Cell biologists need a cabinet that keeps dishes, flasks and well plates warm, humid and under carbon dioxide for weeks: a CO2 cell culture incubator. Several people share one, so fetching a plate must not spoil the climate of everyone else's cultures, and spores that drift in must not settle on them. Between projects it sterilises itself overnight by dry heat, with nothing taken out. No user may be able to open it while it is hot, even after a power cut.

Users wipe it with 70% ethanol, pour in water by hand, empty it without lifting anything, check the gas at the front with a hand meter and lead in their own probes. A second cabinet, in use, may stand on top.

It takes mains through an IEC 60320 C14 inlet, CO2 at 0.1 MPa through a 1/4 inch hose, and standard plates of 127.76 x 85.48 mm.

The maker is a sheet-metal cabinet shop. It has a hoist but cannot turn a whole cabinet over.

| Target | Value |
|---|---|
| Volume | 1,000 a year |
| Chamber | at least 140 L |
| Outside, everything included | at most 780 wide, 960 deep, 1,050 mm high |
| Mass, empty | at most 135 kg |
| Shelves | 3, each 14 kg and 12 plates a layer; height steps up to 45 mm |
| Shelf travel | at least 200 mm, to a stop |
| Mouth opened to reach one shelf | at most a third |
| Climate | 37 °C, 5% CO2, at least 90% humidity |
| Water | at least 3 L |
| Sterilising | 160 °C for 2 h everywhere inside, done in 14 h |
| Outer surfaces meanwhile | at most 70 °C |
| Power | 230 V, at most 1,300 W |
| Pull to open | at most 60 N |
| Probe opening | at least 35 mm |
| Factory cost | €2,400; no single tool above €40,000 |

The designer's answer:

## What the brief loads onto the cabinet

Three cases size most of it.

- **Heat.** The coldest corner must pass 160 °C, so I set the cycle at 180 °C. Everything inside must bear that.
- **Stacking.** An upper cabinet at the limits weighs 135 + 3 x 14 + 3 = 180 kg, about 450 N on each foot.
- **A drawn shelf.** 14 kg is 137 N, pulled out at least 200 mm.

## Choosing the heat, the doors and the chamber

| Choice | Taken | Rejected | Why it loses |
|---|---|---|---|
| Heating | foil heaters round a closed air jacket | 25 mm water jacket | 1.5 m² x 25 mm = 38 L, which takes 119 kg to 157 kg; water also boils long before 160 °C |
| Inner access | three small glass doors in a steel inner door | one glass door | it bares the whole 0.28 m² mouth; one window bares 0.072 m² |
| Chamber | rolled shell with shallow-drawn back and basin | one drawn tub | a 570 mm deep draw needs several large tools, beyond the €40,000 limit |
| Chamber mounting | flange 18 mm behind the front frame | flange flat on the frame | the frame would follow the chamber far past 70 °C |

The chamber is 470 x 570 x 600 mm, 160 L. Its inside corners are rounded for wiping.

## Keeping 180 °C inside

Ceramic fibre boards are 50 mm thick at the sides and back, 38 mm above and below, and 30 mm in the door. At 0.06 W/mK the steady loss is (1.09/0.05 + 0.54/0.038 + 0.36/0.03) x 0.06 x 155 K, about 445 W. The heaters total 1,080 W, so over 500 W is left for warming up, even after the mouth's loss below.

The mouth is the hard place. Twelve stainless standoffs, each 27 mm² in section, pass 12 x 27e-6 x 16 x 120/0.0185 = 34 W over their free length, and their screws add a little. The 18 mm fibre strips between flange and frame pass 0.106 x 0.06 x 120/0.018 = 42 W. An 80 W heater round the mouth about balances this, with nothing to spare. The chamber's rear rests on two PPS posts, which lead little heat down.

The front frame is 0.91 mm 430 stainless steel: magnetic, so it holds the outer door's seal, and a poorer conductor than plain steel. A 170 W heater warms the door's inner skin against dew on the glass.

A 200 °C cut-out sits in the heater feed; basin and door heaters have their own. A bistable solenoid bolt enters the neck of the door's strike. It stays put without power, so a hot door stays locked. At the lock, only a hex key, put through a slot in the base, can then free it. Any user may own such a key, so a steel plate shuts the slot. Its two screws have a pin in their sockets and turn only with a hollow-ended key, which service staff carry. Nor does a hex key reach the release from the hatch, as the lock stands only 4 mm above the base's floor. But the eight hinge screws outside still take a plain hex key, so a user could unhang a hot door: they must be pinned too.

## Air, gas and water

A 24 V motor stands 45 mm above the chamber roof on ceramic spacers. Its wheel draws air through a HEPA cartridge and sends it along a top duct, down the back and over the water. CO2 enters behind the rear duct through a filter and a valve closed at rest.

The basin takes 3.8 L, about 28 mm deep. Its floor lies 66 mm above the drain coupling, so it empties by gravity. The gas sample tube opens 5 mm above the basin's rim, clear of the water, and ends at a front port for the hand meter. Users pour water into a trough inside the lowest glass door.

## Getting at one shelf

Shelves are 418 x 465 mm and hold 3 x 5 plates in a layer. They pass the 436 mm windows with 9 mm a side. Rack slots have a 39 mm pitch, a fifth of the 195 mm between windows, so three shelves can match the three windows.

A shelf draws 225 mm until two tabs meet lugs on its runners. An even load's centre is then still 5 mm behind the runners' front ends. With all 14 kg on the front half, the rear lifts with 137 x 111/238 = 64 N. The rear hooks therefore sit under a roof in their slots, and a thumb nut holds each rear upright.

Each glass door closes with a quarter-turn knob. Its tongue enters a slot that narrows by 2.2 mm, more than the 1.3 mm by which the seal's lip bends. The same knob serves the inner door.

## Carrying a second cabinet

Two folded rails under the top lead the feet into the side walls. At their weakest section, 450 N x 30 mm / 292 mm³ = 46 MPa, a third of the 140 MPa yield to count on in DC01.

## Pieces and processes at 1,000 a year

| Pieces | Material | Process | What it asks |
|---|---|---|---|
| Case, top and rear covers, outer door's shell | DC01, mostly 1.21 mm; front frame 430 | laser, fold, weld, powder coat | 24 mm laps, holes clear of bends |
| Electrics tray, base hatch, lock guard | galvanised DX51D, 1.21 mm | laser; tray folded | flat or simply folded sheet |
| Chamber shell | 304, 0.91 mm | laser, roll, one seam weld | 20 mm corners |
| Chamber back, basin | 304, 0.91 mm | shallow draw, trim, pierce | 20 and 40 mm corners, 12 mm coves |
| Shelves | 304, 1.21 mm | turret punch, fold | regular holes, plain margins |
| Runners, ducts, inner door, outer door's lining | 304 | laser, fold | runner blanks come from the flange's drop-out |
| Wheel hub, rack pins, posts, sleeve, bushes | 304, PTFE, PPS | turn or saw from bar | stock diameters |
| Hinge pins | 304 | cold head | stock wire |
| Glass doors | soda-lime glass, 5 mm | cut, drill, toughen | holes well inside the edge |
| Inner doors' seals; outer door's seal | silicone | press; extrude and mitre | thin lips; one section |
| Knobs; bezel | PPS-GF40; ABS | injection mould | draft, cored bosses |
| Handle | 6063 aluminium | extrude, saw, mill | one section |
| Insulation | ceramic fibre board | saw, bore | flat boards |

Bought: heaters, motor, probes, touchscreen, valve, couplings, lock, hinges, filters, mains parts and fasteners.

## Building it upright

1. Weld and coat the case; fit the feet and the plinth fittings.
2. Weld the chamber; add heaters, insulation and motor.
3. Hoist it in through the open top, slide it 31 mm forward and screw it to the frame and, through its posts, to the base.
4. Join the hoses through the opening in the base.
5. Fit wheel, ducts, racks, filter and shelves through the mouth, and the probes from behind.
6. Hang the inner door, then the outer door.
7. Fit the electrics from behind, wire, test the earths, close the covers and screw the guard over the lock's slot.

## Check against the brief

| Target | Verdict |
|---|---|
| 1,000 a year | processes chosen for it; output to be tested |
| Chamber | met, 160 L |
| Outside | met, 690 x 870 x 930 mm |
| Mass | met, 119 kg |
| Shelves | 15 plates and 39 mm steps met; rated at 157 N, above the 137 N asked, to be tested |
| Shelf travel | met, 225 mm |
| Mouth opened | met at eight shelf levels, 26%; missed at the other four |
| Climate | to be tested, with its recovery after a door opens and the spores that settle |
| Water | met, 3.8 L |
| Sterilising | to be tested; I estimate 177 °C at the mouth |
| Outer surfaces | to be tested; I estimate 60 °C at the case's front corner |
| Power | met, 1,100 W |
| Pull to open | to be tested; estimate 49 N |
| Probe opening | met, 42 mm |
| Locked while hot | holds through a power cut, but missed until the hinge screws are pinned |
| 70% ethanol | not shown; the ABS bezel can stress-crack at its screws, so it must be soaked as fitted |
| Mains and CO2 | C14 inlet met, 4.8 A of its 10 A; 1/4 inch barb drawn, valve and filter to be confirmed for 0.1 MPa |
| Second cabinet on top | rated at 300 N a foot, an empty one; in use, at up to 450 N, to be tested |
| Cost and tools | not costed; the rolled shell, shared knob, drop-out runners and toughened soda-lime glass serve it |

Trade-offs, the last two still open:

- The filter hangs over the top shelf's right rear and leaves 77 mm there.
- Four of the twelve shelf levels lie at or behind the rails between windows, so using them means opening the whole inner door. That misses the limit of a third, but without those slots two height steps would grow to 117 mm, above the 45 mm asked. The buyer, whom I have yet to ask, must accept one or the other, or the windows must change.
- The knobs clear the outer door's skin by only 2.8 mm, so that door must hang true. Tolerances and the hot skin's bulge are still to be summed; if they use up the gap, the skin must be folded deeper.

design.py (build123d, millimetres) builds the pieces and their assembly, and ends with product, the parts list, where each made piece names the folder of its shop programs. Its other words: bodies: what moves as one, the first standing still; joins: how the copies of a body hold; joints: a tree, each at 0 in the pose drawn; stops: copies that meet at the end of a range; loops: pins that close a linkage; springs: their two ends; order: each copy with the way it comes from, and how far; show: about six seconds of the product at work; gas: the working gas of a hot-air engine; carries: the load of its use; yearly: how many are made in a year; spec: the ratings, loads, sizes and flows of such a product; harnesses: wires and cables with their ends, holds and runs, cut to length; fills: oil, gas, sand, potting or vacuum in a vessel, not drawn. Part 1 of 4:

FILE: design.py
"""CO2 cell culture incubator, 160 L, direct heat, with three small glass doors in its inner door."""
from itertools import pairwise
from math import cos, radians, sin

from build123d import *


THIN, T, MEDIUM, THICK, BACKING_T, NUT_T = 0.91, 1.21, 1.52, 1.9, 3.42, 6.35  # sheet gauges
M3, M4, M5, M10, CLINCH = 3.4, 4.5, 5.5, 11, 5.4  # clearance holes, and the hole of an M4 clinch nut
SEAM, SQUEEZE, GRIP = 0.3, 1.3, 0.3  # gap between panels; how far a lip seal is bent; how tight its groove is
ON, UNDER = (Align.CENTER, Align.CENTER, Align.MIN), (Align.CENTER, Align.CENTER, Align.MAX)

# Case: its front face is y = 0, and heights run from its underside
W, D, H, FOOT_H = 644, 660, 870, 40
RIM, LAP = H - T, 24  # height of the flanges under the top cover; width of a welded lap
PLINTH_W, PLINTH_H = 524, 66
SILL_W, SILL_H = 555, 110
FOOT_LINES = (50, D - 50)
FEET = [(x, y) for x in (-287, 287) for y in FOOT_LINES]
DRAIN, SAMPLE, LOCK, LOCK_SCREW = (0, 47), (93, 28), (232, 30), 19
SWITCH, SWITCH_CUT = (66, 72), (28.5, 22)
SENSOR, SENSOR_CUT = (306, 500), (9, 41)
CABLE_HOLES, GROMMET, CABLE_PORT, CABLE_BUSH = [(-298, 23), (-298, 45)], 16, (-291, 34), 44.5
HATCH_W, HATCH_L, HATCH_Y, HATCH_LIP, HATCH_EARTH = 300, 460, 260, 22, (-120, 0)  # service opening in the base
HATCH_SCREWS = [(x * (HATCH_W + HATCH_LIP) / 2, y) for x in (-1, 1) for y in (-220, 0, 220)] + [(0, y * (HATCH_L + HATCH_LIP) / 2) for y in (-1, 1)]
BOLT_X, BOLT_Y, BOLT_TRAVEL = -39.5, 12, 6
RELEASE, GUARD_PITCH = (LOCK[0] + BOLT_X + 4, BOLT_Y), 32  # the lock's manual release, and the screws of the plate that guards it
GUARD_SCREWS = [(RELEASE[0] + k * GUARD_PITCH / 2, RELEASE[1]) for k in (-1, 1)]
INLET, INLET_CUT, NETWORK, NETWORK_CUT = (230, 42), (27.5, 32), (-130, 36), (50, 24)
VALVE, VALVE_SCREW = (-230, 32), 14
BOX_W, BOX_H, BOX_D, BOX_LIP, BOX_Z = 592, 740, 70, 22, 475  # rear cover
BOX_SCREWS = [(x * (BOX_W / 2 + 12), z) for x in (-1, 1) for z in (-300, 300)] + [(x, BOX_H / 2 + 12) for x in (-200, 0, 200)] + [(0, -BOX_H / 2 - 12)]
TOP_PINS, TOP_PIN, TOP_SLIDE = [(x, y) for x in (-308, 308) for y in (110, 550)], 5.4, 8  # the top cover slides into keyholes
RAIL_W, RAIL_H, LEDGE, STACKING_NUTS = 44, 20, (59, 16), [(-305, 852), (305, 852)]  # under the feet of a stacked unit, and for its brackets
BASE_EARTHS, SIDE_EARTH, TOP_EARTH, BOX_EARTH = [(170, 620), (-195, 290), (125, 620)], (-286, 740), (-240, 857), (220, 150)
TIE_LINES = (480, 220)
BASE_TIES = [(x, y) for x in (-265, -235, -182, 182, 200, 220, 250) for y in TIE_LINES]

# Chamber: heights run from its axis
AXIS = 482
CW, CD, CH, CORNER, NOSE = 470, 570, 600, 20, 5
BACK = CD - NOSE
COVE, BACK_D, BACK_DRAW = 12, 16, 24  # the back is a drawn pan, trimmed to BACK_D
FLANGE_W, FLANGE_H, PILLAR_D, PILLAR_L, BREAK_T, BREAK_GAP = 578, 680, 7.1, 20, 18, 2.5
BASIN_W, BASIN_L, BASIN_D, BASIN_R, BASIN_RIM, BASIN_Y = 330, 415, 69, 40, 18, 277.5
BASIN_FLOOR = -CH / 2 - BASIN_D
DRAIN_D, TUBE_D, TUBE_WALL, TUBE_R, TUBE_Y, TUBE_END = 9.525, 6.35, 0.9, 25, 150, 85
DRAIN_HOSE, SAMPLE_HOSE, HOSE_WALL, HOSE_Y, HOSE_L, CLIP_W = 13, 10, 2, 20, 85, 6
DRAIN_DROP, SAMPLE_DROP, STANDPIPE = AXIS + BASIN_FLOOR - DRAIN[1], AXIS + BASIN_FLOOR - SAMPLE[1], 74
PORT, PORT_D, PORT_WALL, VENT, GAS = (140, 120), 44.45, 1.2, (170, 220), (-170, 30)
PROBES, CO2_PROBE, CUT_OUT, LINER_EARTH, LEVEL = [(-75, 160), (-110, 160)], (-150, 243), (-5, 100), (190, 0), (-90, 440)
POSTS, POST_D, POST_H, POST_TAP, POST_SINK = [(x, BACK - 11) for x in (-180, 180)], 19, AXIS - CH / 2 - THIN - 2 * THICK, 14, 8
WOOL, WOOL_THIN, JACKET_X, JACKET_Y, JACKET_TOP, JACKET_LOW = 50, 38, 244, 575, 307, -374  # insulation round the air jacket
FLANGE_Y = THIN + PILLAR_L
WOOL_Y, WOOL_HOLE, WOOL_SLOT, LEAD_HOLE, WELL, WELL_WALL = FLANGE_Y + 0.15, 20, 11, 6, 50, 2
HEATER_Y, LEAD_END = 290, JACKET_Y + WOOL + 5
CEILING_LEAD, BACK_LEAD, BASIN_LEAD, MOUTH_LEAD, MOUTH_DROP = 45, (21, 30), (40, 440), (-182, 10), 118
BASIN_PROBE, BASIN_CUT_OUT, DOOR_PROBE, DOOR_CUT_OUT = (-40, 360), (0, 315), (-100, -200), (0, 100)  # built into the heaters
DUCT_W, DUCT_D, DUCT_Y, COVER_H = 390, 30, 340, 16
FILL_X, FILL_W, FILL_L, FILL_FALL = -60, 60, 90, 5
TOP_POSTS, WALL_POSTS = [(-165, 362), (165, 362)], [(0, 200), (0, -160)]
BLOWER, MOTOR_PCD, SPACER_H, WHEEL_Z = (120, 440), 66, 45, 295
SPIGOT_BORE, SPIGOT_COLLAR, RING_Z = 50.8, 2.5, 9
SHELF_W, SHELF_L, SHELF_Z, SHELF_SIDE, SHELF_LIFT = 418, 465, -246, 13, 4
SHELF_HOLE, SHELF_PITCH, SHELF_GRID = 10, 24, (16, 18)
RACK_X, RACK_Y, RACK_L, RACK_PITCH, RACK_PINS = SHELF_W / 2 + 1.5 + MEDIUM, 237, 430, 39, (-270, 253)
RUNNER_L, RUNNER_H, HOOK_Z, HOOK_SLOT, LUG = RACK_L - 4 * MEDIUM, SHELF_SIDE + SHELF_LIFT + MEDIUM, 8, 15, 20
HOOK_NECK, HOOK_BARB, HOOK_SHIFT, HOOK_SEAT = 7, 5, 6, (-2, 2)
HOOK_ENTRY, HOOK_WAY = [x + HOOK_SHIFT for x in HOOK_SEAT], (HOOK_SEAT[0], HOOK_SEAT[1] + HOOK_SHIFT)
SHELF_Y, SHELF_TRAVEL = RACK_Y - RUNNER_L / 2 - 2 * T, 225
LANCE = (8, 4)
SHELF_STOPS = [(x, 2 * T + LUG + SHELF_TRAVEL + (T - LANCE[1]) / 2) for x in (-192, 192)]

# Inner door
INNER_W, INNER_H, STAND = 534, 672, 12  # each hinge leaf stands STAND before its fork's seat
WINDOW_W, WINDOW_H, WINDOW_R, WINDOW_WEB, WINDOWS = 436, 165, 16, 2.5, (195, 0, -195)
PANE_W, PANE_H, PANE_T, PANE_R, PAD_T = 464, 190, 5, 24, 1
PANE_Y, LIP = -2 * STAND + PAD_T + PANE_T, STAND - THICK + SQUEEZE
FORK_W, FORK_H, FORK_HOLES, KNUCKLE, PIN_D, PIN_HOLE = 12, 70, 50, 2.1, 4, 4.1
PIN_L, RIB_L, RIB_W = FORK_H + 4, 444, 14
INNER_AXIS, INNER_REACH, INNER_HINGES = -275, 19, (261, -261)
PANE_AXIS, PANE_REACH = -242, 37
PANE_KNOB, INNER_KNOB, PANE_BUSH, INNER_BUSH, BUSH_HOLE = 206, 252, 2.8, 11.9, 9
TONGUE_L, TONGUE_W, TONGUE_T, WING, WING_Z = 34, 12, 4, (70, 12), 11.5
KNOB_H, KNOB_ARCH, KNOB_HUB, INSERT_D, INSERT_L = 26, 70, 10, 6, 9.5
PANE_KEEPER, INNER_KEEPER, KEEPER_SCREWS = 235, 268.5, [(11.5, -9), (11.5, 49)]
OVERTRAVEL = 3.5  # room behind a tongue for a door that is pressed hard onto its seal
PANE_HOLES = [(PANE_KNOB, 0)] + [(PANE_AXIS + PANE_REACH, k * FORK_HOLES / 2) for k in (-1, 1)]
FORK_SEATS = [(INNER_AXIS, z + k * FORK_HOLES / 2) for z in INNER_HINGES for k in (-1, 1)]
LINER_SCREWS = [(-x, z) for x, z in FORK_SEATS] + [(0, 322), (0, -322)]
FLANGE_HOLES = FORK_SEATS + LINER_SCREWS + [(INNER_KEEPER + x, z) for x, z in KEEPER_SCREWS]

# Outer door
DOOR_BACK, DOOR_FACE, DOOR_R = -15, -90, 10
HINGES, HINGE_L, HINGE_K, HINGE_HOLES, HINGE_T = (135, 739), 78, 11, (37, 42), 2.5
SKIN_W, SKIN_H, SKIN_D, SKIN_LIP, SKIN_Z = 578, 720, 43, 14, 462
SKIN_SCREW, SKIN_PITCH, SKIN_EARTH, DOOR_EARTH, DOOR_LEAD = 8, 240, (-240, -335), (-120, 50), -200
SKIN_SCREWS = [(x * (SKIN_W / 2 + SKIN_SCREW), k * SKIN_PITCH) for x in (-1, 1) for k in (-1, 0, 1)] + [(k * SKIN_PITCH, z * (SKIN_H / 2 + SKIN_SCREW)) for z in (-1, 1) for k in (-1, 0, 1)]
GASKET_X, GASKET_FOOT, SPACER_D, SPACER_T, MAGNET_W, MAGNET_Y = 13.8, 2, 7, 1.6, 12, 12.5


def both_sides(half):
    return [(GASKET_X + x, y) for x, y in half] + [(GASKET_X - x, y) for x, y in half[::-1]]


GASKET = [(-6, 0), (GASKET_X + 7.5, 0), *both_sides([(7.5, GASKET_FOOT), (3, 6), (7.5, 10), (7.5, 14.4), (6.5, 15.4)]), (-6, GASKET_FOOT)]
GASKET_ROOMS = [both_sides([(6.5, GASKET_FOOT), (2, 6), (6.5, 10)]), both_sides([(MAGNET_W / 2, MAGNET_Y + y) for y in (-1.4, 1.4)])]  # bellows and magnet pocket
BEZEL_W, BEZEL_TOP, BEZEL_T, HOOD, BEZEL_WALL = 250, 20, 30, 62, 2.5
BEZEL = [(-BEZEL_W / 2, BEZEL_TOP), (-BEZEL_W / 2, -273), (-12, -273), (BEZEL_W / 2, -221), (BEZEL_W / 2, BEZEL_TOP)]
BOSSES = [(-109, -62), (109, -62), (109, -200), (-109, -252)]
SCREEN, SCREEN_Z, SCREEN_T, SCREEN_BODY, PICTURE = (195, 130), -115, 2, (170, 108), (156, 91)
SCREEN_CABLE = (-60, 838)
HANDLE_L, HANDLE_Y, HANDLE_Z, HANDLE_OUT, HANDLE_NECK, HANDLE_END, HANDLE_R = 305, -86, 436, 35, 17, 30, 36
HANDLE = [(0, 0), (HANDLE_NECK, 0), (HANDLE_OUT, 9), (HANDLE_OUT, 12), (33, 13.5), (16, 9), (5, 11), (5, 33), (0, 33)]
HANDLE_SCREWS, HANDLE_TAP = [(4.8, z) for z in (-120, 0, 120)], 10

# Electrics on the tray, seen from behind
TRAY_W, TRAY_H, TRAY_Z = 586, 280, 300
TRAY_SCREWS = [(x, z) for x in (-286, 286) for z in (-110, 110)]
BOARD_W, BOARD_H, BOARD_T, BOARD_X, STANDOFF = 250, 130, 1.6, 30, 10
BOARD_HOLES = [(x, z) for x in (-119, -8, 119) for z in (-58, 58)]
RELAY_X, ZONES = -14, {"BACK": 25, "TOP": 15, "LEFT": 5, "RIGHT": -5, "MOUTH": -15, "BASIN": -25, "DOOR": -35}
BOARD_SLOT, BOARD_SLOTS = (2, 7), [(RELAY_X + 1.3, y) for y in ZONES.values()]  # creepage between each relay's mains and control pins
SOCKET_ROW, TIE_ROW = 55, 115
SOCKETS = {"J1": (-33, -1), "J2": (-25, 1), "J3": (-105, 1), "J4": (-87, 1), "J5": (-69, 1), "J6": (-51, 1), "J7": (-69, -1), "J8": (-51, -1),
           "J9": (8, -1), "J10": (24, -1), "J11": (40, -1), "J12": (56, -1), "J13": (72, -1), "J14": (88, -1), "J15": (105, -1),
           "J16": (20, 1), "J17": (45, 1), "J18": (70, 1), "J19": (95, 1), "J20": (-87, -1)}
BUS = ["+24V", "GND", "A", "B"]
NETS = {"J1": ["N", "L"], "J2": ["L_CUT", "L"], "J3": ["RIGHT", "N"], "J4": ["LEFT", "N"], "J5": ["TOP", "N"], "J6": ["BACK", "N"], "J7": ["BASIN", "N"], "J8": ["DOOR", "N"],
        "J9": ["+24V", "GND"], "J10": ["+24V", "LOCK", "FREE"], "J11": ["SHUT", "GND"], "J12": ["+5V", "GND", "LEVEL", "WATER", "GND"], "J13": ["+24V", "GAS"], "J14": BUS, "J15": [*BUS, "SKIN", "GND"],
        "J16": ["+24V", "GND", "SPEED"], "J17": ["AIR", "GND"], "J18": ["LIMIT", "GND"], "J19": BUS, "J20": ["MOUTH", "N"]}
MAINS_TIE = (-200, -TIE_ROW)
TRAY_TIES = [(BOARD_X + x, row * TIE_ROW) for x, row in SOCKETS.values()] + [MAINS_TIE, (-VALVE[0], 0)]
SUPPLY, SUPPLY_HOLES, SUPPLY_TAP, TRAY_EARTH = (-180, 30), (62, 55), 4, (-260, -20)
TERMINALS = [9.5 * k - 33.25 for k in range(5)]

# Inside the power switch: on each pole a sprung plunger and a contact blade form a knee that snaps over centre
POLES, SWITCH_WELL, SWITCH_FLOOR, SWITCH_PLAY = (-5.5, 5.5), (25, 19), -16, 0.04
ROCKER_Z, ROCKER_TILT, ROCKER_PIN, ROCKER_SPAN, GUIDE_L = 1, 8, 1.6, 20.6, 6.6
PLUNGER_D, PLUNGER_L, PLUNGER_SEAT, PLUNGER_TRAVEL, SPRING_D, SPRING_WIRE = 4, 7, 2.5, 0.3, 2.8, 0.45
NOSE_R, NECK_R, SOCKET_LIP = 1, 0.6, 0.55
BLADE_Z, BLADE_TILT, BLADE_L, BLADE_W, BLADE_T, CONTACT_X, CONTACT_R = -13, 12, 9.5, 3, 0.8, 8.5, 0.8
NOSE_REACH, SOCKET_H = ((ROCKER_Z - BLADE_Z) * sin(radians(tilt)) / sin(radians(ROCKER_TILT + BLADE_TILT)) for tilt in (BLADE_TILT, ROCKER_TILT))
SPRING_L = NOSE_REACH - PLUNGER_SEAT

# Turned pieces: radius and height of the outline, from the parted end
PIN_FOOT = [(9.25, 0), (9.25, 1.5)]  # spreads the load over the thin liner
HANGER_PIN = [*PIN_FOOT, (2.5, 1.5), (2.5, 3.1), (4.5, 3.1), (4.5, 4.3), (4, 4.8)]
RACK_STUD = [(9.25, 0), (9.25, 1.7), (2.5, 1.7), (2.5, 2.7), (1.5, 2.7), (1.5, 4), (2, 4), (2, 11.5), (1.5, 12)]
UPRIGHT_W, UPRIGHT_D, UPRIGHT_WEB, UPRIGHT_LEG = 26, CW / 2 - RACK_X - 1.7, -10, 7.5
DUCT_SEAT = DUCT_D - THIN
DUCT_POST = [*PIN_FOOT, (4.5, 4), (4.5, DUCT_SEAT), (1.5, DUCT_SEAT), (1.5, DUCT_SEAT + 1.3), (2, DUCT_SEAT + 1.3), (2, 38.5), (1.5, 39)]
HUB_H, HUB_BORE, SET_SCREW = 14, 6, 6
WHEEL_HUB = [(8, 0), (8, HUB_H), (5, HUB_H), (5, HUB_H + 1.5), (4.5, HUB_H + 2)]
FILTER_SPIGOT = [(31.5, 0), (31.5, SPIGOT_COLLAR), (29.8, SPIGOT_COLLAR), (29.8, RING_Z - 2.1), (27.4, RING_Z - 2.1), (27.4, RING_Z + 2.1), (29.8, RING_Z + 2.1), (29.8, 13), (28.8, 15)]
SEAL_T, SEAL_FITTED, SLEEVE_BORE, BUSH_BORE = 3, 2.4, 6.2, 6.1
SHAFT_SEAL_T = 1
SLEEVE_H = SPACER_H - SEAL_FITTED - 0.8 * SHAFT_SEAL_T
SHAFT_SLEEVE = [(9, 0), (9, SLEEVE_H), (6, SLEEVE_H), (6, SLEEVE_H + 3.7), (5.5, SLEEVE_H + 4.2)]
CLAMP_HEAD, CLAMP_D, CLAMP_TAP, CLAMP_PINS = 4, 6.5, 7.2, 9
CLAMP_L = CLAMP_HEAD + PANE_T + 2 * PAD_T
CLAMP_NUT = [(7, 0), (7, CLAMP_HEAD), (CLAMP_D / 2, CLAMP_HEAD), (CLAMP_D / 2, CLAMP_L)]
HINGE_PIN = [(3.25, -1.5), (3.25, 0), (PIN_D / 2, 0), (PIN_D / 2, PIN_L - 1), (PIN_D / 2 - 0.5, PIN_L)]
LOCK_STRIKE = [(6, 0), (6, 22.5), (3, 22.5), (3, 31.5), (6, 31.5), (6, 35), (3, 39)]
STRIKE_TAP, STRIKE_BAR = 10, 18.5


def bush_outline(flange, sleeve):
    return [(7, 0), (7, flange), (4.4, flange), (4.4, flange + sleeve - 0.5), (4.1, flange + sleeve - 0.2)]


def front(x, z, y=0):
    """A place whose z axis points at the viewer."""
    return Location((x, y, z), (90, 0, 0))


def rear(x, z, y=D):
    return Plane((x, y, z), (-1, 0, 0), (0, 1, 0)).location


def side(way, x, y, z):
    """A place whose z axis points along way * x."""
    return Plane((x, y, z), (0, way, 0), (way, 0, 0)).location


def down(x, y, z):
    return Location((x, y, z), (180, 0, 0))


def pair(x, pitch, z=0):
    return [Pos(x, -pitch / 2, z), Pos(x, pitch / 2, z)]


CASE, CHAMBER = Pos(0, 0, FOOT_H), Pos(0, 0, FOOT_H + AXIS)
BOX_AT, TRAY_AT, BEZEL_AT = rear(0, BOX_Z), rear(0, TRAY_Z), front(0, H, DOOR_FACE)
SKIN_AT = front(0, SKIN_Z, DOOR_BACK + SPACER_T + THIN)
HINGE_CASE_Y, HINGE_DOOR_Y = (DOOR_BACK + HINGE_HOLES[0]) / 2, (DOOR_BACK - HINGE_HOLES[0]) / 2
CASE_HINGE_HOLES = [side(-1, -W / 2, HINGE_CASE_Y, z) * p for z in HINGES for p in pair(0, HINGE_HOLES[1])]
DOOR_HINGE_HOLES = [side(s, s * W / 2, HINGE_DOOR_Y, z) * p for s in (-1, 1) for z in HINGES for p in pair(0, HINGE_HOLES[1])]
REAR_SCREWS = [BOX_AT * Pos(p) for p in BOX_SCREWS] + [TRAY_AT * Pos(p) for p in TRAY_SCREWS]
TOP_SCREWS = REAR_SCREWS[4:7]
GASKET_HOLES = [front(0, k * SKIN_PITCH) for k in (-1, 0, 1)]
MOTOR_STUDS = [(MOTOR_PCD / 2 * cos(radians(a)), MOTOR_PCD / 2 * sin(radians(a))) for a in (0, 120, 240)]


def block(x, y, z, mode=Mode.ADD):
    with Locations((x[0], y[0], z[0])):
        Box(x[1] - x[0], y[1] - y[0], z[1] - z[0], align=Align.MIN, mode=mode)


def mid(length):
    return -length / 2, length / 2


def holes(places, d, depth=4):
    with Locations(*places):
        Cylinder(d / 2, 2 * depth, mode=Mode.SUBTRACT)


def windows(places, size, depth=4):
    with Locations(*places):
        Box(*size, 2 * depth, mode=Mode.SUBTRACT)


def tie_bars(places):
    """Two slots leave a bar for a cable tie."""
    windows([(x + k * 4, y) for x, y in places for k in (-1, 1)], (3, 7))


def bent(plane, points, t, span, r=None):
    """A bent strip: points follow one face, the metal lies to their left, and span runs along the plane's axis."""
    r, way, face = r or t, sum(plane.z_dir), [Vector(p) for p in points]
    left = [(b - a).normalized().rotate(Axis.Z, 90) for a, b in pairwise(face)]
    back = [p + (m + n) * (t / (1 + m.dot(n))) for p, m, n in zip(face, [left[0], *left], [*left, left[-1]])]
    with BuildPart() as strip:
        with BuildSketch(plane.offset(way * span[0])) as section:
            Polygon(*face, *back[::-1], align=None)
            for p, q, (m, n) in zip(face[1:], back[1:], pairwise(left)):
                for corner, radius in zip((p, q), (r + t, r) if m.cross(n).Z > 0 else (r, r + t)):
                    fillet(section.vertices().sort_by_distance(corner)[0], radius)
        extrude(amount=way * (span[1] - span[0]))
    return strip.part


def channel(plane, width, legs, t, span, r=None):
    """A U whose back lies on the plane's first axis."""
    return bent(plane, [(-width / 2, legs), (-width / 2, 0), (width / 2, 0), (width / 2, legs)], t, span, r)


def pan(w, l, depth, t):
    return channel(Plane.XZ, w, depth, t, mid(l - 4 * t)) + channel(Plane.YZ, l, depth, t, mid(w - 4 * t))


def hat(w, l, depth, lip, t):
    """A pan that lies on its four outward lips."""
    with BuildPart() as p:
        for plane, a, b in ((Plane.XZ, w / 2, l), (Plane.YZ, l / 2, w)):
            add(bent(plane, [(a + lip, t), (a, t), (a, depth), (-a, depth), (-a, t), (-a - lip, t)], t, mid(b - 4 * t)))
    return p.part


def slab(w, l, r, t):
    with BuildPart() as p:
        with BuildSketch():
            RectangleRounded(w, l, r)
        extrude(amount=t)
    return p.part


def hexagon(flats, z):
    with BuildPart() as p:
        with BuildSketch(Plane.XY.offset(z[0])):
            RegularPolygon(flats / 2, 6, major_radius=False)
        extrude(amount=z[1] - z[0])
    return p.part


def turned(outline, bore=0):
    with BuildPart() as p:
        with BuildSketch(Plane.XZ):
            Polygon((bore / 2, outline[0][1]), *outline, (bore / 2, outline[-1][1]), align=None)
        revolve(axis=Axis.Z)
    return p.part


def ring(d, bore, length):
    return turned([(d / 2, 0), (d / 2, length)], bore)


def seal(w, h, r, section):
    """A section, measured outward and up, run round a rounded rectangle."""
    with BuildPart() as p:
        for angle, a, b in ((0, w, h), (90, h, w), (180, w, h), (270, h, w)):
            plane = Plane(Rot(0, 0, angle) * front(a / 2 - r, 0, b / 2 - r))
            with BuildSketch(plane, mode=Mode.PRIVATE) as cut:
                Polygon(*[(r + x, z) for x, z in section], align=None)
            extrude(cut.sketch, b - 2 * r, dir=plane.z_dir)
            revolve(cut.sketch, Axis(plane.origin, (0, 0, 1)), 90)
    return p.part


# Case

def make_base():
    with BuildPart() as p:
        add(channel(Plane.XZ, W - 2 * T, LAP, THICK, (2 * THICK, D - 2 * THICK)))
        add(bent(Plane.YZ, [(0, PLINTH_H), (0, 0), (LAP, 0)], THICK, mid(PLINTH_W)))
        add(bent(Plane.YZ, [(D - LAP, 0), (D, 0), (D, SILL_H)], THICK, mid(SILL_W)))
        holes(FEET, M10)
        holes(POSTS, M4)
        holes(BASE_EARTHS, 4)
        tie_bars(BASE_TIES)
        add(Pos(0, HATCH_Y) * slab(HATCH_W, HATCH_L, 20, THICK), mode=Mode.SUBTRACT)
        holes([(x, HATCH_Y + y) for x, y in HATCH_SCREWS], CLINCH)
        windows([RELEASE], (16, 6))  # a hex key frees the lock through this slot, once its guard is off
        holes(GUARD_SCREWS, CLINCH)
        for place, d in ((front(*DRAIN), 18.5), (front(*SAMPLE), 12.5), (front(*LOCK), 22.5), (rear(*VALVE), 17)):
            holes([place], d)
        holes([front(LOCK[0], LOCK[1] - LOCK_SCREW), *[rear(VALVE[0] + k * VALVE_SCREW, VALVE[1]) for k in (-1, 1)]], M3)
        windows([rear(*INLET)], INLET_CUT)  # IEC 60320 C14 inlet
        windows([rear(*NETWORK)], NETWORK_CUT)
        holes(REAR_SCREWS, CLINCH)
    return p.part


def make_hatch():  # the lowest point of the base: a leak runs out of its two holes
    with BuildPart() as p:
        add(slab(HATCH_W + 2 * HATCH_LIP, HATCH_L + 2 * HATCH_LIP, 8, T))
        holes(HATCH_SCREWS, M4)
        holes([HATCH_EARTH, *pair(0, 360)], 4)
    return p.part


def make_lock_guard():  # keeps a user's hex key out of the lock's release
    with BuildPart() as p:
        add(slab(GUARD_PITCH + 12, 14, 3, T))
        holes([(x, 0) for x in mid(GUARD_PITCH)], M4)
    return p.part


def side_panel():
    first, last = FOOT_LINES[0] + RAIL_W / 2 + TOP_SLIDE + 4, FOOT_LINES[1] - RAIL_W / 2 - 4
    with BuildPart() as p:
        add(bent(Plane.XY, [(W / 2, 2 * T), (W / 2, D), (SILL_W / 2 + SEAM, D)], T, (0, RIM - 2 * T)))
        add(bent(Plane.XY, [(PLINTH_W / 2 + SEAM, 0), (W / 2, 0), (W / 2, LAP)], T, (0, PLINTH_H)))
        add(bent(Plane.XZ, [(W / 2, RIM - LAP), (W / 2, RIM), (W / 2 - LAP, RIM)], T, (first, last)))
        for span in ((2 * T, first - 2), (last + 2, D - 4 * T)):
            block((W / 2 - T, W / 2), span, (RIM - LAP, RIM - SEAM))  # no flange where the top's rails come down
        holes(REAR_SCREWS, CLINCH)
        holes([rear(*STACKING_NUTS[1])], 6.4)
        holes([(x, y + TOP_SLIDE, RIM) for x, y in TOP_PINS], 8)
        windows([(x, y + TOP_SLIDE / 2 - 3, RIM) for x, y in TOP_PINS], (4.6, TOP_SLIDE))
    return p.part


def make_right_side():
    with BuildPart() as p:
        add(side_panel())
        windows([side(1, W / 2, *SWITCH)], SWITCH_CUT[::-1])
    return p.part


def make_left_side():
    with BuildPart() as p:
        add(side_panel().mirror(Plane.YZ))
        holes(CASE_HINGE_HOLES, M5)
        holes([front(*CABLE_PORT)], CABLE_BUSH)
        holes([rear(*SIDE_EARTH)], 4)
    return p.part


def make_front_frame():
    """Thin ferritic stainless: it holds the door's magnets, and leads little heat out to the sides."""
    with BuildPart() as p:
        add(channel(Plane.XY, W - 2 * T, LAP, THIN, (PLINTH_H + SEAM, RIM - 2 * THIN)))
        add(bent(Plane.YZ, [(LAP, RIM), (0, RIM), (0, RIM - LAP)], THIN, mid(W - 2 * T - 4 * THIN)))
        add(front(0, AXIS, THIN) * slab(CW + 8, CH + 8, CORNER + 4, THIN), mode=Mode.SUBTRACT)
        holes([front(x, AXIS + z) for x, z in FLANGE_HOLES], M4)
        holes(CASE_HINGE_HOLES, M5)
        windows([front(*SENSOR)], SENSOR_CUT)
    return p.part


def make_nut_plate():
    with BuildPart() as p:
        add(slab(16, 70, 2, NUT_T))
        holes(pair(0, HINGE_HOLES[1]), 5, NUT_T)
    return p.part


def backing(w, l, hole):
    with BuildPart() as p:
        add(slab(w, l, 4, BACKING_T))
        Hole(hole / 2)
    return p.part


def make_foot_plate():
    return backing(56, 76, M10)


def make_strike_plate():
    return backing(70, 48, 5)


def make_top_cover():
    """Its flange laps over the rear cover's lip, so that it comes off by three screws."""
    with BuildPart() as p:
        block(mid(W), (0, D), (0, T))
        add(bent(Plane.YZ, [(D + 2 * T, -19), (D + 2 * T, T), (D - LAP, T)], T, mid(SILL_W)))
        holes(TOP_PINS, TOP_PIN)
        with Locations((0, 0, -RIM)):
            holes(TOP_SCREWS, M4)
    return p.part


def make_top_rail():
    with BuildPart() as p:
        add(down(0, 0, 0) * channel(Plane.YZ, RAIL_W, RAIL_H, MEDIUM, mid(W - 4)))
        holes([rear(TOP_EARTH[0], TOP_EARTH[1] - RIM, RAIL_W / 2)], 4)
    return p.part


def make_rail_ledge():
    return slab(*LEDGE, 2, NUT_T)


def make_rear_cover():
    with BuildPart() as p:
        add(hat(BOX_W, BOX_H, BOX_D, BOX_LIP, T))
        holes(BOX_SCREWS, M4)
        holes(BOX_SCREWS[4:7], CLINCH)
        holes([(*BOX_EARTH, BOX_D)], 4)
        for (x, z), d in ((PORT, 50), (VENT, 12)):
            holes([(-x, AXIS + z - BOX_Z, BOX_D)], d)
        windows([Pos(0, 0, BOX_D) * at for at in GridLocations(20, 620, 24, 2)], (4, 45))  # vents
    return p.part


def make_tray():
    with BuildPart() as p:
        block(mid(TRAY_W), mid(TRAY_H - 4 * T), (0, T))
        add(down(0, 0, T) * channel(Plane.YZ, TRAY_H, 10, T, mid(SILL_W - 5)))
        holes(TRAY_SCREWS, M4)
        holes([(BOARD_X + x, z) for x, z in BOARD_HOLES], 4.2)
        holes([Pos(SUPPLY) * at for at in GridLocations(*SUPPLY_HOLES, 2, 2)], M3)
        holes([TRAY_EARTH], 4)
        tie_bars(TRAY_TIES)
    return p.part


# Liner

def round_liner(grow, t):
    return slab(CW + 2 * grow, CH + 2 * grow, CORNER + grow, t)


def make_liner_shell():
    with BuildPart() as p:
        with BuildSketch(Plane.XZ.offset(NOSE)):
            RectangleRounded(CW + 2 * THIN, CH + 2 * THIN, CORNER + THIN)
            RectangleRounded(CW, CH, CORNER, mode=Mode.SUBTRACT)
        extrude(amount=BACK_D - CD)
        add(down(0, BASIN_Y, -CH / 2) * slab(BASIN_W + 12, BASIN_L + 12, BASIN_R + 6, THIN), mode=Mode.SUBTRACT)
        holes([(*BLOWER, CH / 2)], 12.2)
    return p.part


def make_liner_flange():  # its drop-out gives the runners' blanks
    with BuildPart() as p:
        add(slab(FLANGE_W, FLANGE_H, 10, MEDIUM))
        add(round_liner(THIN + 0.1, MEDIUM), mode=Mode.SUBTRACT)
        holes(FLANGE_HOLES, PILLAR_D)
    return p.part


def make_liner_bracket():  # leads a post's load round the cove into the back wall
    heel = BACK - POSTS[0][1] + THIN + THICK
    return bent(Plane.YZ, [(-16, -THICK), (heel, -THICK), (heel, 35)], THICK, mid(60))


def tub(grow, flange, w, l, r, depth):
    """What lies above a drawn pan's inner face, or above a face that is grown from it."""
    with BuildPart() as p:
        add(Pos(0, 0, -grow) * slab(w + 2 * flange, l + 2 * flange, r + flange, 20 + grow))
        add(down(0, 0, -grow) * slab(w + 2 * grow, l + 2 * grow, r + grow, depth))
        fillet(p.faces().filter_by(Axis.Z).sort_by(Axis.Z)[1].inner_wires()[0].edges(), 6 - grow)
        fillet(p.edges().group_by(Axis.Z)[0], COVE + grow)
    return p.part


BACK_PAN, BASIN_PAN = (CW, CH, CORNER, BACK_DRAW), (BASIN_W, BASIN_L, BASIN_R, BASIN_D - THIN)
BACK_HOLES = [(*PORT, PORT_D + 0.15), (*VENT, TUBE_D + 0.15), (*GAS, TUBE_D + 0.15), *[(*at, 10) for at in PROBES], (*CO2_PROBE, 30)]
BASIN_HOLES = [(DRAIN[0], TUBE_Y, DRAIN_D + 0.15), (SAMPLE[0], TUBE_Y, TUBE_D + 0.15), (*LEVEL, 12.3)]


def make_liner_back():
    with BuildPart() as p:
        add(tub(THIN, BASIN_RIM, *BACK_PAN))
        add(tub(0, BASIN_RIM, *BACK_PAN), mode=Mode.SUBTRACT)
        split(bisect_by=Plane.XY.offset(BACK_D - BACK_DRAW), keep=Keep.BOTTOM)
        for x, z, d in BACK_HOLES:
            holes([(x, z, -BACK_DRAW)], d)
    return p.part


def make_basin():
    with BuildPart() as p:
        add(tub(THIN, BASIN_RIM, *BASIN_PAN))
        add(tub(0, BASIN_RIM, *BASIN_PAN), mode=Mode.SUBTRACT)
        for x, y, d in BASIN_HOLES:
            holes([(x, y - BASIN_Y, -BASIN_D)], d)
    return p.part


def elbow(d, drop):
    with BuildPart() as p:
        with BuildLine(Plane.YZ):
            FilletPolyline((0, 0), (0, -drop), (TUBE_END - TUBE_Y, -drop), radius=TUBE_R)
        with BuildSketch():
            Circle(d / 2)
            Circle(d / 2 - TUBE_WALL, mode=Mode.SUBTRACT)
        sweep()
    return p.part


def make_drain_tube():
    return elbow(DRAIN_D, DRAIN_DROP)


def make_sample_tube():
    return elbow(TUBE_D, SAMPLE_DROP + STANDPIPE)


def make_drain_hose():
    return ring(DRAIN_HOSE, DRAIN_HOSE - 2 * HOSE_WALL, HOSE_L)


def make_sample_hose():
    return ring(SAMPLE_HOSE, SAMPLE_HOSE - 2 * HOSE_WALL, HOSE_L)


def make_gas_tube():
    return ring(TUBE_D, TUBE_D - 2 * TUBE_WALL, LEAD_END + 25 - BACK)


def make_vent_tube():
    return ring(TUBE_D, TUBE_D - 2 * TUBE_WALL, D + BOX_D + 20 - BACK)


def make_access_tube():
    return ring(PORT_D, PORT_D - 2 * PORT_WALL, D + BOX_D + 2 - BACK + DUCT_D)


def make_access_plug():  # one at each end: the inner one keeps humid air out of the cold tube
    with BuildPart() as p:
        beads = [(r, z + k) for z in (-18, -8) for k, r in enumerate((20.9, 21.3, 21.3, 20.9))]
        add(turned([(20, -22), *beads, (20.9, 0), (27, 0), (26.8, 4), (21.6, 4), (21.4, 19)]))
        add(turned([(18.3, -19), (19, 19)]), mode=Mode.SUBTRACT)
    return p.part


def make_liner_post():
    with BuildPart() as p:
        Cylinder(POST_D / 2, POST_H, align=ON)
        with Locations(Pos(0, 0, POST_H), down(0, 0, 0)):
            CounterSinkHole(2, POST_SINK / 2, POST_TAP, 90)
            Hole(1.65, POST_TAP + 3)
    return p.part


# Insulation: boards of mineral fibre, whose bores fit what passes them so that the air jacket stays shut

def make_thermal_break():
    """Fills the gap between the front frame and the liner's flange, beside the mouth."""
    with BuildPart() as p:
        block((CW / 2 + BREAK_GAP, FLANGE_W / 2), mid(FLANGE_H), mid(BREAK_T))
        holes(FLANGE_HOLES, PILLAR_D + 0.9, BREAK_T)
    return p.part


def make_cross_break():
    """The same above and below the mouth."""
    with BuildPart() as p:
        block(mid(CW + 2 * BREAK_GAP), (-FLANGE_H / 2, -CH / 2 - BREAK_GAP), mid(BREAK_T))
        holes(FLANGE_HOLES, PILLAR_D + 0.9, BREAK_T)
        holes([front(MOUTH_LEAD[0], 0, -CH / 2)], LEAD_HOLE, WOOL)
    return p.part


def make_side_insulation():
    with BuildPart() as p:
        block(mid(WOOL), (WOOL_Y, JACKET_Y), (JACKET_LOW - 12, JACKET_TOP + WOOL_THIN))
    return p.part


def make_front_insulation():
    with BuildPart() as p:
        block(mid(2 * JACKET_X), (WOOL_Y, WOOL_Y + WOOL_THIN), (0, BASIN_D))
    return p.part


def make_top_insulation():
    with BuildPart() as p:
        block(mid(2 * JACKET_X), (WOOL_Y, JACKET_Y), (0, WOOL_THIN))
        holes([BLOWER], 18.5, WOOL)
        holes([Pos(BLOWER) * Pos(at) for at in MOTOR_STUDS], 12.5, WOOL)
    return p.part


def make_apron_insulation():
    with BuildPart() as p:
        block(mid(2 * JACKET_X), (WOOL_Y, TUBE_Y - WOOL_SLOT / 2), (0, WOOL_THIN))
    return p.part


def make_floor_insulation():
    with BuildPart() as p:
        block(mid(2 * JACKET_X), (TUBE_Y - WOOL_SLOT / 2, JACKET_Y), (0, WOOL_THIN))
        for places, d in ((POSTS, POST_D + 0.5), ([BASIN_LEAD, BASIN_PROBE], LEAD_HOLE), ([LEVEL], WELL)):
            holes(places, d, WOOL)
        holes([(*BASIN_CUT_OUT, WOOL_THIN)], WOOL_HOLE, 6)
        with BuildSketch():
            with Locations((DRAIN[0], 0), (SAMPLE[0], 0)):
                SlotCenterToCenter(2 * TUBE_Y, WOOL_SLOT, rotation=90)
        extrude(amount=WOOL, mode=Mode.SUBTRACT)
    return p.part


def make_back_insulation():
    with BuildPart() as p:
        block(mid(2 * (JACKET_X + WOOL)), (JACKET_LOW - WOOL_THIN, JACKET_TOP + WOOL_THIN), (0, WOOL))
        holes([BACK_LEAD, (CEILING_LEAD, CH / 2 + 4), (CW / 2 + 4, 0), (-CW / 2 - 4, 0)], LEAD_HOLE, WOOL)
        for places, d in (([VENT, GAS, *PROBES], 7.5), ([PORT], 45), ([CO2_PROBE], 26), ([CUT_OUT, LINER_EARTH], WELL)):
            holes(places, d, WOOL)
    return p.part


def make_well_collar():
    """Shuts the jacket round a bore that a tool must enter; at the level sensor it also keeps a drip off the heater."""
    return ring(WELL, WELL - 2 * WELL_WALL, 20)


def make_door_insulation():
    with BuildPart() as p:
        block(mid(SKIN_W - 10), (60 - SKIN_H / 2, SKIN_H / 2 - 30), (0, 30))
        holes([(x, H + z - SKIN_Z) for x, z in BOSSES[2:]], WOOL_HOLE, WOOL)
        holes([DOOR_CUT_OUT], WOOL_HOLE, 6)
    return p.part


# Chamber fittings

def make_hanger_pin():
    return turned(HANGER_PIN)


def make_rack_stud():
    return turned(RACK_STUD)


def upright(foot, slot):
    """A channel: one leg has a row of slots, each of two rectangles, for the runners; the other hangs close to the wall."""
    high = RACK_PINS[1]
    with BuildPart() as p:
        add(bent(Plane.XZ, [(UPRIGHT_WEB + UPRIGHT_W, 0), (UPRIGHT_WEB, 0), (UPRIGHT_WEB, -UPRIGHT_D), (UPRIGHT_LEG, -UPRIGHT_D)], T, (foot, high + 15)))
        with Locations(*[(0, SHELF_Z + HOOK_Z + k * RACK_PITCH) for k in range(12)]):
            for x, y in slot:
                block(x, y, (-T, 0), Mode.SUBTRACT)
        add(pin_slot(high - 5.2, 10), mode=Mode.SUBTRACT)
        holes([(0, high - 10, -UPRIGHT_D)], 10)  # keyhole
    return p.part


def pin_slot(at, length):
    with BuildPart() as p:
        with BuildSketch(Plane((0, at, -UPRIGHT_D))):
            SlotCenterToCenter(length, 5.4, rotation=90)
        extrude(amount=T)
    return p.part


def make_upright():
    """The front hook drops into a notch, which keeps the runner from sliding."""
    with BuildPart() as p:
        add(upright(RACK_PINS[0] - 5, [(HOOK_SEAT, (0, HOOK_BARB)), (HOOK_WAY, (HOOK_BARB, HOOK_BARB + HOOK_SLOT))]))
        add(pin_slot(RACK_PINS[0] - 5.2, 10), mode=Mode.SUBTRACT)
    return p.part


def make_rear_upright():
    """A drawn shelf pulls it up: the rear hook slides under a roof, and a thumb nut holds the upright's foot."""
    with BuildPart() as p:
        add(upright(SHELF_Z - 6, [(HOOK_WAY, (0, HOOK_NECK + 0.4)), (HOOK_ENTRY, (0, HOOK_SLOT))]))
        block((UPRIGHT_WEB + 2 * T, UPRIGHT_LEG), (RACK_PINS[0] - 8, SHELF_Z), (-UPRIGHT_D, T - UPRIGHT_D))
        add(pin_slot(RACK_PINS[0], 1.5), mode=Mode.SUBTRACT)
    return p.part


def make_runner():
    """A channel that opens toward +x; the shelf slides on z = 0."""
    end, t = (RACK_L + MEDIUM) / 2, MEDIUM
    with BuildPart() as p:
        add(bent(Plane.XZ, [(9, RUNNER_H), (0, RUNNER_H), (0, -t), (13, -t)], t, mid(RUNNER_L)))
        for y in mid(RUNNER_L - LUG):
            block((13, 26), (y - LUG / 2, y + LUG / 2), (-t, 0))  # whichever lug is in front stops the shelf
        add(bent(Plane.XY, [(-8, -end), (t, -end), (t, end), (-8, end)], t, (HOOK_Z, HOOK_Z + HOOK_NECK)))
        with BuildSketch(*[Plane(front(-T, HOOK_Z, y)) for y in mid(RACK_L)]):
            Polygon((0, 0), (T - 8, 0), (T - 8, -HOOK_BARB), (-1.2, -HOOK_BARB), align=None)  # tapered hooks take up the play
        extrude(amount=t / 2, both=True)
    return p.part


def shelf_blank():
    with BuildPart() as p:
        add(channel(Plane.XZ, SHELF_W, SHELF_SIDE, T, (2 * T, SHELF_L - 2 * T)))
        add(bent(Plane.YZ, [(LAP, T), (0, T), (0, -13)], T, mid(SHELF_W - 4 * T)))
        add(bent(Plane.YZ, [(SHELF_L - LAP, 0), (SHELF_L, 0), (SHELF_L, 18)], T, mid(SHELF_W - LAP)))
    return p.part


def make_shelf():
    with BuildPart() as p:
        add(shelf_blank())
        holes([Pos(0, SHELF_L / 2) * at for at in GridLocations(SHELF_PITCH, SHELF_PITCH, *SHELF_GRID)], SHELF_HOLE)
        windows(SHELF_STOPS, LANCE)
        with Locations(*[(x, y + LANCE[1] / 2, T) for x, y in SHELF_STOPS]):
            Box(LANCE[0], T, LANCE[1] + T / 2, align=UNDER)  # stop tabs, near the edge on which a drawn shelf tips
    return p.part


def make_basin_cover():
    with BuildPart() as p:
        add(down(0, 0, COVER_H) * channel(Plane.XZ, DUCT_W, COVER_H, THIN, (DUCT_D + 1 - BACK, -45)))
        block((FILL_X - FILL_W / 2, FILL_X + FILL_W / 2), (0, 130), (0, COVER_H), Mode.SUBTRACT)  # takes the trough, and shows the water
    return p.part


def make_fill_trough():  # reaches out before the lowest shelf
    with BuildPart() as p:
        add(channel(Plane.XZ, FILL_W, COVER_H, THIN, (2 * THIN, FILL_L)))
        add(bent(Plane.YZ, [(0, COVER_H), (0, 0), (LAP, 0)], THIN, mid(FILL_W - 4 * THIN)))
    return p.part


def make_duct_post():
    return turned(DUCT_POST)


def make_wall_duct():
    with BuildPart() as p:
        add(channel(Plane.XY, DUCT_W, DUCT_D - SEAM, THIN, (COVER_H - CH / 2, CH / 2 - DUCT_D - SEAM)))
        holes([front(*at) for at in WALL_POSTS], M5)
        holes([front(*PORT)], 48)
    return p.part


def make_top_duct():
    with BuildPart() as p:
        add(Pos(0, (DUCT_Y + BACK - SEAM) / 2) * pan(DUCT_W, BACK - SEAM - DUCT_Y, DUCT_D - SEAM, THIN))
        with BuildSketch(Plane.YZ):
            with Locations((BACK - COVE, DUCT_D - COVE)):
                Rectangle(COVE, COVE, align=Align.MIN)  # clears the cove
                Circle(COVE - 2 * SEAM - 2 * THIN, mode=Mode.SUBTRACT)
        extrude(amount=DUCT_W, both=True, mode=Mode.SUBTRACT)
        holes(TOP_POSTS, M5)
        holes([BLOWER], SPIGOT_BORE)
        windows([(x, BACK - 18) for x in (-124, 0, 124)], (116, 22))
    return p.part


def make_filter_spigot():
    return turned(FILTER_SPIGOT, SPIGOT_BORE)


def make_blower_wheel():
    with BuildPart() as arm:
        add(bent(Plane.YZ, [(-7, 0), (7, 0), (7, 23)], THIN, (30, 55)))
        block((0, 30), (-7, 7 - 2 * THIN), (0, THIN))
    with BuildPart() as p:
        Cylinder(26, THIN, align=ON)
        with PolarLocations(0, 6):
            add(arm.part)
        Hole(5.05)
    return p.part


def make_wheel_hub():
    with BuildPart() as p:
        add(turned(WHEEL_HUB, HUB_BORE))
        holes([front(0, SET_SCREW, -5)], 4, 5)
    return p.part


def make_shaft_sleeve():
    return turned(SHAFT_SLEEVE, SLEEVE_BORE)


def make_shaft_seal():  # clamped between sleeve and motor; its bore rides on the shaft
    return ring(18, 5.8, SHAFT_SEAL_T)


def make_sealing_washer():
    return ring(19, 11.6, SEAL_T)


# Inner door

def make_chamber_gasket():
    return seal(CW, CH, CORNER, [(-2, 0), (0, 0), (0, NOSE), (THIN - GRIP, NOSE), (THIN - GRIP, 0), (8, 0), (8, 2), (3, 2.5), (3, 7), (-1.3, 7.3), (-6.5, LIP), (-8.3, LIP), (-2, 6)])


def make_inner_door():
    with BuildPart() as p:
        add(down(0, 0, 0) * pan(INNER_W, INNER_H, 10, THICK))
        with Locations(*[down(0, z, 0) for z in WINDOWS]):
            add(slab(WINDOW_W + 2 * WINDOW_WEB, WINDOW_H + 2 * WINDOW_WEB, WINDOW_R + WINDOW_WEB, THICK), mode=Mode.SUBTRACT)
        holes([(INNER_KNOB, 0)], BUSH_HOLE)
    return p.part


def make_door_rib():  # stands on edge behind a rail between two windows
    return slab(RIB_L, RIB_W, 2, THICK)


def make_window_gasket():
    tip = -PANE_Y - STAND + SQUEEZE
    return seal(WINDOW_W, WINDOW_H, WINDOW_R, [(0, -4), (5.5, -4), (5.5, GRIP - THICK), (WINDOW_WEB, GRIP - THICK), (WINDOW_WEB, 0), (10, 0), (10, 2.5), (2.6, 2.8), (7.4, tip), (5.6, tip), (0, 2.8)])


def make_glass_pane():  # toughened to EN 12150 after drilling, by an outside glassworks
    with BuildPart() as p:
        add(slab(PANE_W, PANE_H, PANE_R, PANE_T))
        holes(PANE_HOLES, BUSH_HOLE, PANE_T)
    return p.part


def make_hinge_fork():
    pin = STAND - KNUCKLE
    with BuildPart() as p:
        add(channel(Plane.YZ, FORK_H, pin, THICK, mid(FORK_W)))
        with Locations(*[front(0, pin, y) for y in mid(FORK_H - THICK)]):
            Cylinder(FORK_W / 2, THICK)
        holes([front(0, pin)], PIN_HOLE, FORK_H)
        holes(pair(0, FORK_HOLES), M4)
    return p.part


def make_hinge_pin():  # drops in from above, and lifts out to free its door
    return turned(HINGE_PIN)


def leaf(reach):
    """A plate whose edge is curled round the hinge pin."""
    with BuildPart() as p:
        with BuildSketch(Plane.XZ):
            with Locations((0, -KNUCKLE)):
                Circle(KNUCKLE + THICK)
                Circle(KNUCKLE, mode=Mode.SUBTRACT)
                Rectangle(5, 5, align=(Align.MIN, Align.MAX), mode=Mode.SUBTRACT)
                Rectangle(5, 5, align=Align.MIN, mode=Mode.SUBTRACT)
            Rectangle(reach + 7, THICK, align=Align.MIN)
        extrude(amount=FORK_H / 2 - THICK - 0.35, both=True)
        revolve(p.faces().filter_by(Axis.X).sort_by(Axis.Z)[0], Axis((0, 0, -KNUCKLE), (0, -1, 0)), 90)
    return p.part


def make_door_leaf():
    return leaf(INNER_REACH)


def make_pane_leaf():
    with BuildPart() as p:
        add(leaf(PANE_REACH))
        holes(pair(PANE_REACH, FORK_HOLES), M4)
    return p.part


def make_clamp_nut():  # blind, so that no gas passes; its sleeve seats on the leaf
    with BuildPart() as p:
        add(turned(CLAMP_NUT))
        holes([(0, 0, CLAMP_L)], 4, CLAMP_TAP)
        holes([(0, 0, CLAMP_L)], 3.3, CLAMP_TAP + 1.3)
        holes(pair(0, CLAMP_PINS), 2, 2)  # for a pin spanner
    return p.part

def make_glass_pad():  # squeezed by a fifth; its collars line the pane's holes
    with BuildPart() as p:
        add(down(0, 0, 0) * slab(14, FORK_HOLES + 15, 3, 1.25 * PAD_T))
        with Locations(*pair(0, FORK_HOLES)):
            Cylinder(BUSH_HOLE / 2, PANE_T / 2 - SEAM, align=ON)
            Hole(CLAMP_D / 2)
    return p.part


def arch(inset):
    """Keep what lies under the knob's arched back."""
    with Locations(side(1, 0, 0, KNOB_H - KNOB_ARCH)):
        Cylinder(KNOB_ARCH - inset, 3 * KNOB_HUB, mode=Mode.INTERSECT)


def make_latch_knob():
    with BuildPart() as hollow:
        with BuildSketch(Plane.XY.offset(WING_Z)):
            with Locations(*pair(0, 42.5)):
                SlotOverall(22, 7, rotation=90)
        extrude(amount=13, taper=4)
        add(turned([(8.2, 0), (7.9, KNOB_H)]) - turned([(5.8, 0), (6.1, KNOB_H)]))
        with BuildSketch():
            Rectangle(2 * KNOB_HUB, 3)  # ribs tie the tongue to the boss
        extrude(amount=KNOB_H, taper=-0.6, mode=Mode.SUBTRACT)
        Cone(2.1, 1.8, KNOB_H, align=ON)
        arch(3)
    with BuildPart() as p:
        Cone(KNOB_HUB + 0.05, KNOB_HUB + 0.2, WING_Z, align=ON)  # under the wing the draft runs the other way
        Box(WING[1], WING[0], WING_Z, align=ON, mode=Mode.INTERSECT)
        with BuildSketch(Plane.XY.offset(WING_Z)):
            SlotOverall(*WING, rotation=90)
        extrude(amount=15, taper=4)
        Cone(KNOB_HUB, KNOB_HUB - 0.5, KNOB_H + 1, align=ON)
        arch(0)
        fillet(p.faces().sort_by(Axis.Z)[-1].edges(), 2)
        with BuildSketch():
            with Locations((TONGUE_L / 2, 0)):
                SlotOverall(TONGUE_L, TONGUE_W)
        extrude(amount=TONGUE_T, taper=12)
        add(hollow.part, mode=Mode.SUBTRACT)
        holes([(0, 0)], INSERT_D, INSERT_L)
    return p.part


def make_pane_bush():
    return turned(bush_outline(PANE_BUSH, PANE_T), BUSH_BORE)


def make_door_bush():
    return turned(bush_outline(INNER_BUSH, THICK), BUSH_BORE)


def keeper(foot, tongue, top):
    """An angle whose slot narrows as the tongue turns down into it; tongue is the height of its rear face."""
    seat, edge, lead_in = tongue + TONGUE_T, TONGUE_W / 2, SQUEEZE + 0.9
    with BuildPart() as p:
        add(bent(Plane.XZ, [(0, seat + 4.5), (0, 0), (foot, 0)], THICK, (-17, top)))
        fillet(p.edges().filter_by(Axis.X).group_by(Axis.Z)[-1], 3)
        with BuildSketch(Plane.YZ):
            Polygon((-edge, tongue - OVERTRAVEL), (top - 10, tongue - OVERTRAVEL), (top - 10, seat + lead_in), (edge + 8, seat + lead_in), (edge, seat), (-edge, seat), align=None)
        extrude(amount=THICK, mode=Mode.SUBTRACT)
    return p.part


def make_pane_keeper():
    return keeper(9, -PANE_Y + PANE_T + PANE_BUSH - STAND, 36)


def make_door_keeper():
    with BuildPart() as p:
        add(keeper(17, STAND + INNER_BUSH, 57))
        holes(KEEPER_SCREWS, M4)
    return p.part


# Outer door

def make_door_pan():
    depth, r = DOOR_BACK - DOOR_FACE, DOOR_R + T
    with BuildPart() as p:
        add(channel(Plane.YZ, H, depth, T, mid(W - 4 * T), DOOR_R))
        add(channel(Plane.XZ, W, depth, T, mid(H - 2 * r)))
        with BuildSketch(Plane.YZ.offset(-W / 2), Plane.YZ.offset(W / 2 - T)) as cheek:
            Rectangle(H, depth, align=(Align.CENTER, Align.MIN))
            fillet(cheek.vertices().group_by(Axis.Y)[0], r)
            Rectangle(H, 4 * T, mode=Mode.SUBTRACT)
        extrude(amount=T)
    with BuildPart() as door:
        add(rear(0, H / 2, DOOR_FACE) * p.part)
        holes(DOOR_HINGE_HOLES, M5)
        holes([BEZEL_AT * Pos(at) for at in BOSSES] + [side(1, W / 2, HANDLE_Y + y, HANDLE_Z + z) for y, z in HANDLE_SCREWS], M4)
        holes([front(*SCREEN_CABLE, DOOR_FACE)], GROMMET)
    return door.part


def make_door_frame():
    with BuildPart() as p:
        add(front(0, H / 2, DOOR_BACK) * pan(W - 2 * T, H - 2 * T, LAP, T))
        windows([SKIN_AT], (SKIN_W + 2, SKIN_H + 2))
        holes([SKIN_AT * Pos(at) for at in SKIN_SCREWS], CLINCH)
        holes(DOOR_HINGE_HOLES, M5)
        holes([front(*at, DOOR_BACK) for at in CABLE_HOLES], GROMMET)
        holes([front(*LOCK, DOOR_BACK)], M5)
        holes([front(*DOOR_EARTH, DOOR_BACK)], 4)
    return p.part


def make_door_skin():
    with BuildPart() as p:
        add(hat(SKIN_W, SKIN_H, SKIN_D, SKIN_LIP, THIN))
        holes(SKIN_SCREWS, M4)
    return p.part


def gasket(length):
    """A mitred length of door gasket along z; its screw holes lie on x = 0."""
    with BuildPart() as p:
        with BuildSketch():
            Polygon(*GASKET, align=None)
            for room in GASKET_ROOMS:
                Polygon(*room, align=None, mode=Mode.SUBTRACT)
        extrude(amount=length, both=True)
        for k in (-1, 1):
            split(bisect_by=Plane((0, 0, k * length / 2), z_dir=(1, 0, -k)))
        holes(GASKET_HOLES, SPACER_D)
    return p.part


def make_side_gasket():
    return gasket(SKIN_H + 2 * SKIN_SCREW)


def make_cross_gasket():
    return gasket(SKIN_W + 2 * SKIN_SCREW)


def bezel_body(inset):
    """The bezel's outer form, or the room inside its wall; it has 0.6 degrees of draft."""
    with BuildPart() as p:
        with BuildSketch(Plane.XY.offset(-HOOD)):
            Polygon(*BEZEL, align=None)
            if inset:
                offset(amount=-inset, kind=Kind.INTERSECTION)
        extrude(amount=HOOD + BEZEL_T - inset)
        fillet(p.edges().filter_by(Axis.Z).sort_by(Axis.Y)[:3], 14 - inset)
        draft(p.faces().filter_by(Axis.Z, reverse=True), Plane.XY.offset(-HOOD), 0.6)
        fillet(p.edges().group_by(Axis.Z)[-1].sort_by(Axis.Y)[-1], 40 - inset)
        face = p.faces().sort_by(Axis.Z)[-1]
        chamfer(face.edges().sort_by(Axis.Y)[:-1], 7 - inset * 0.6)
    return p.part
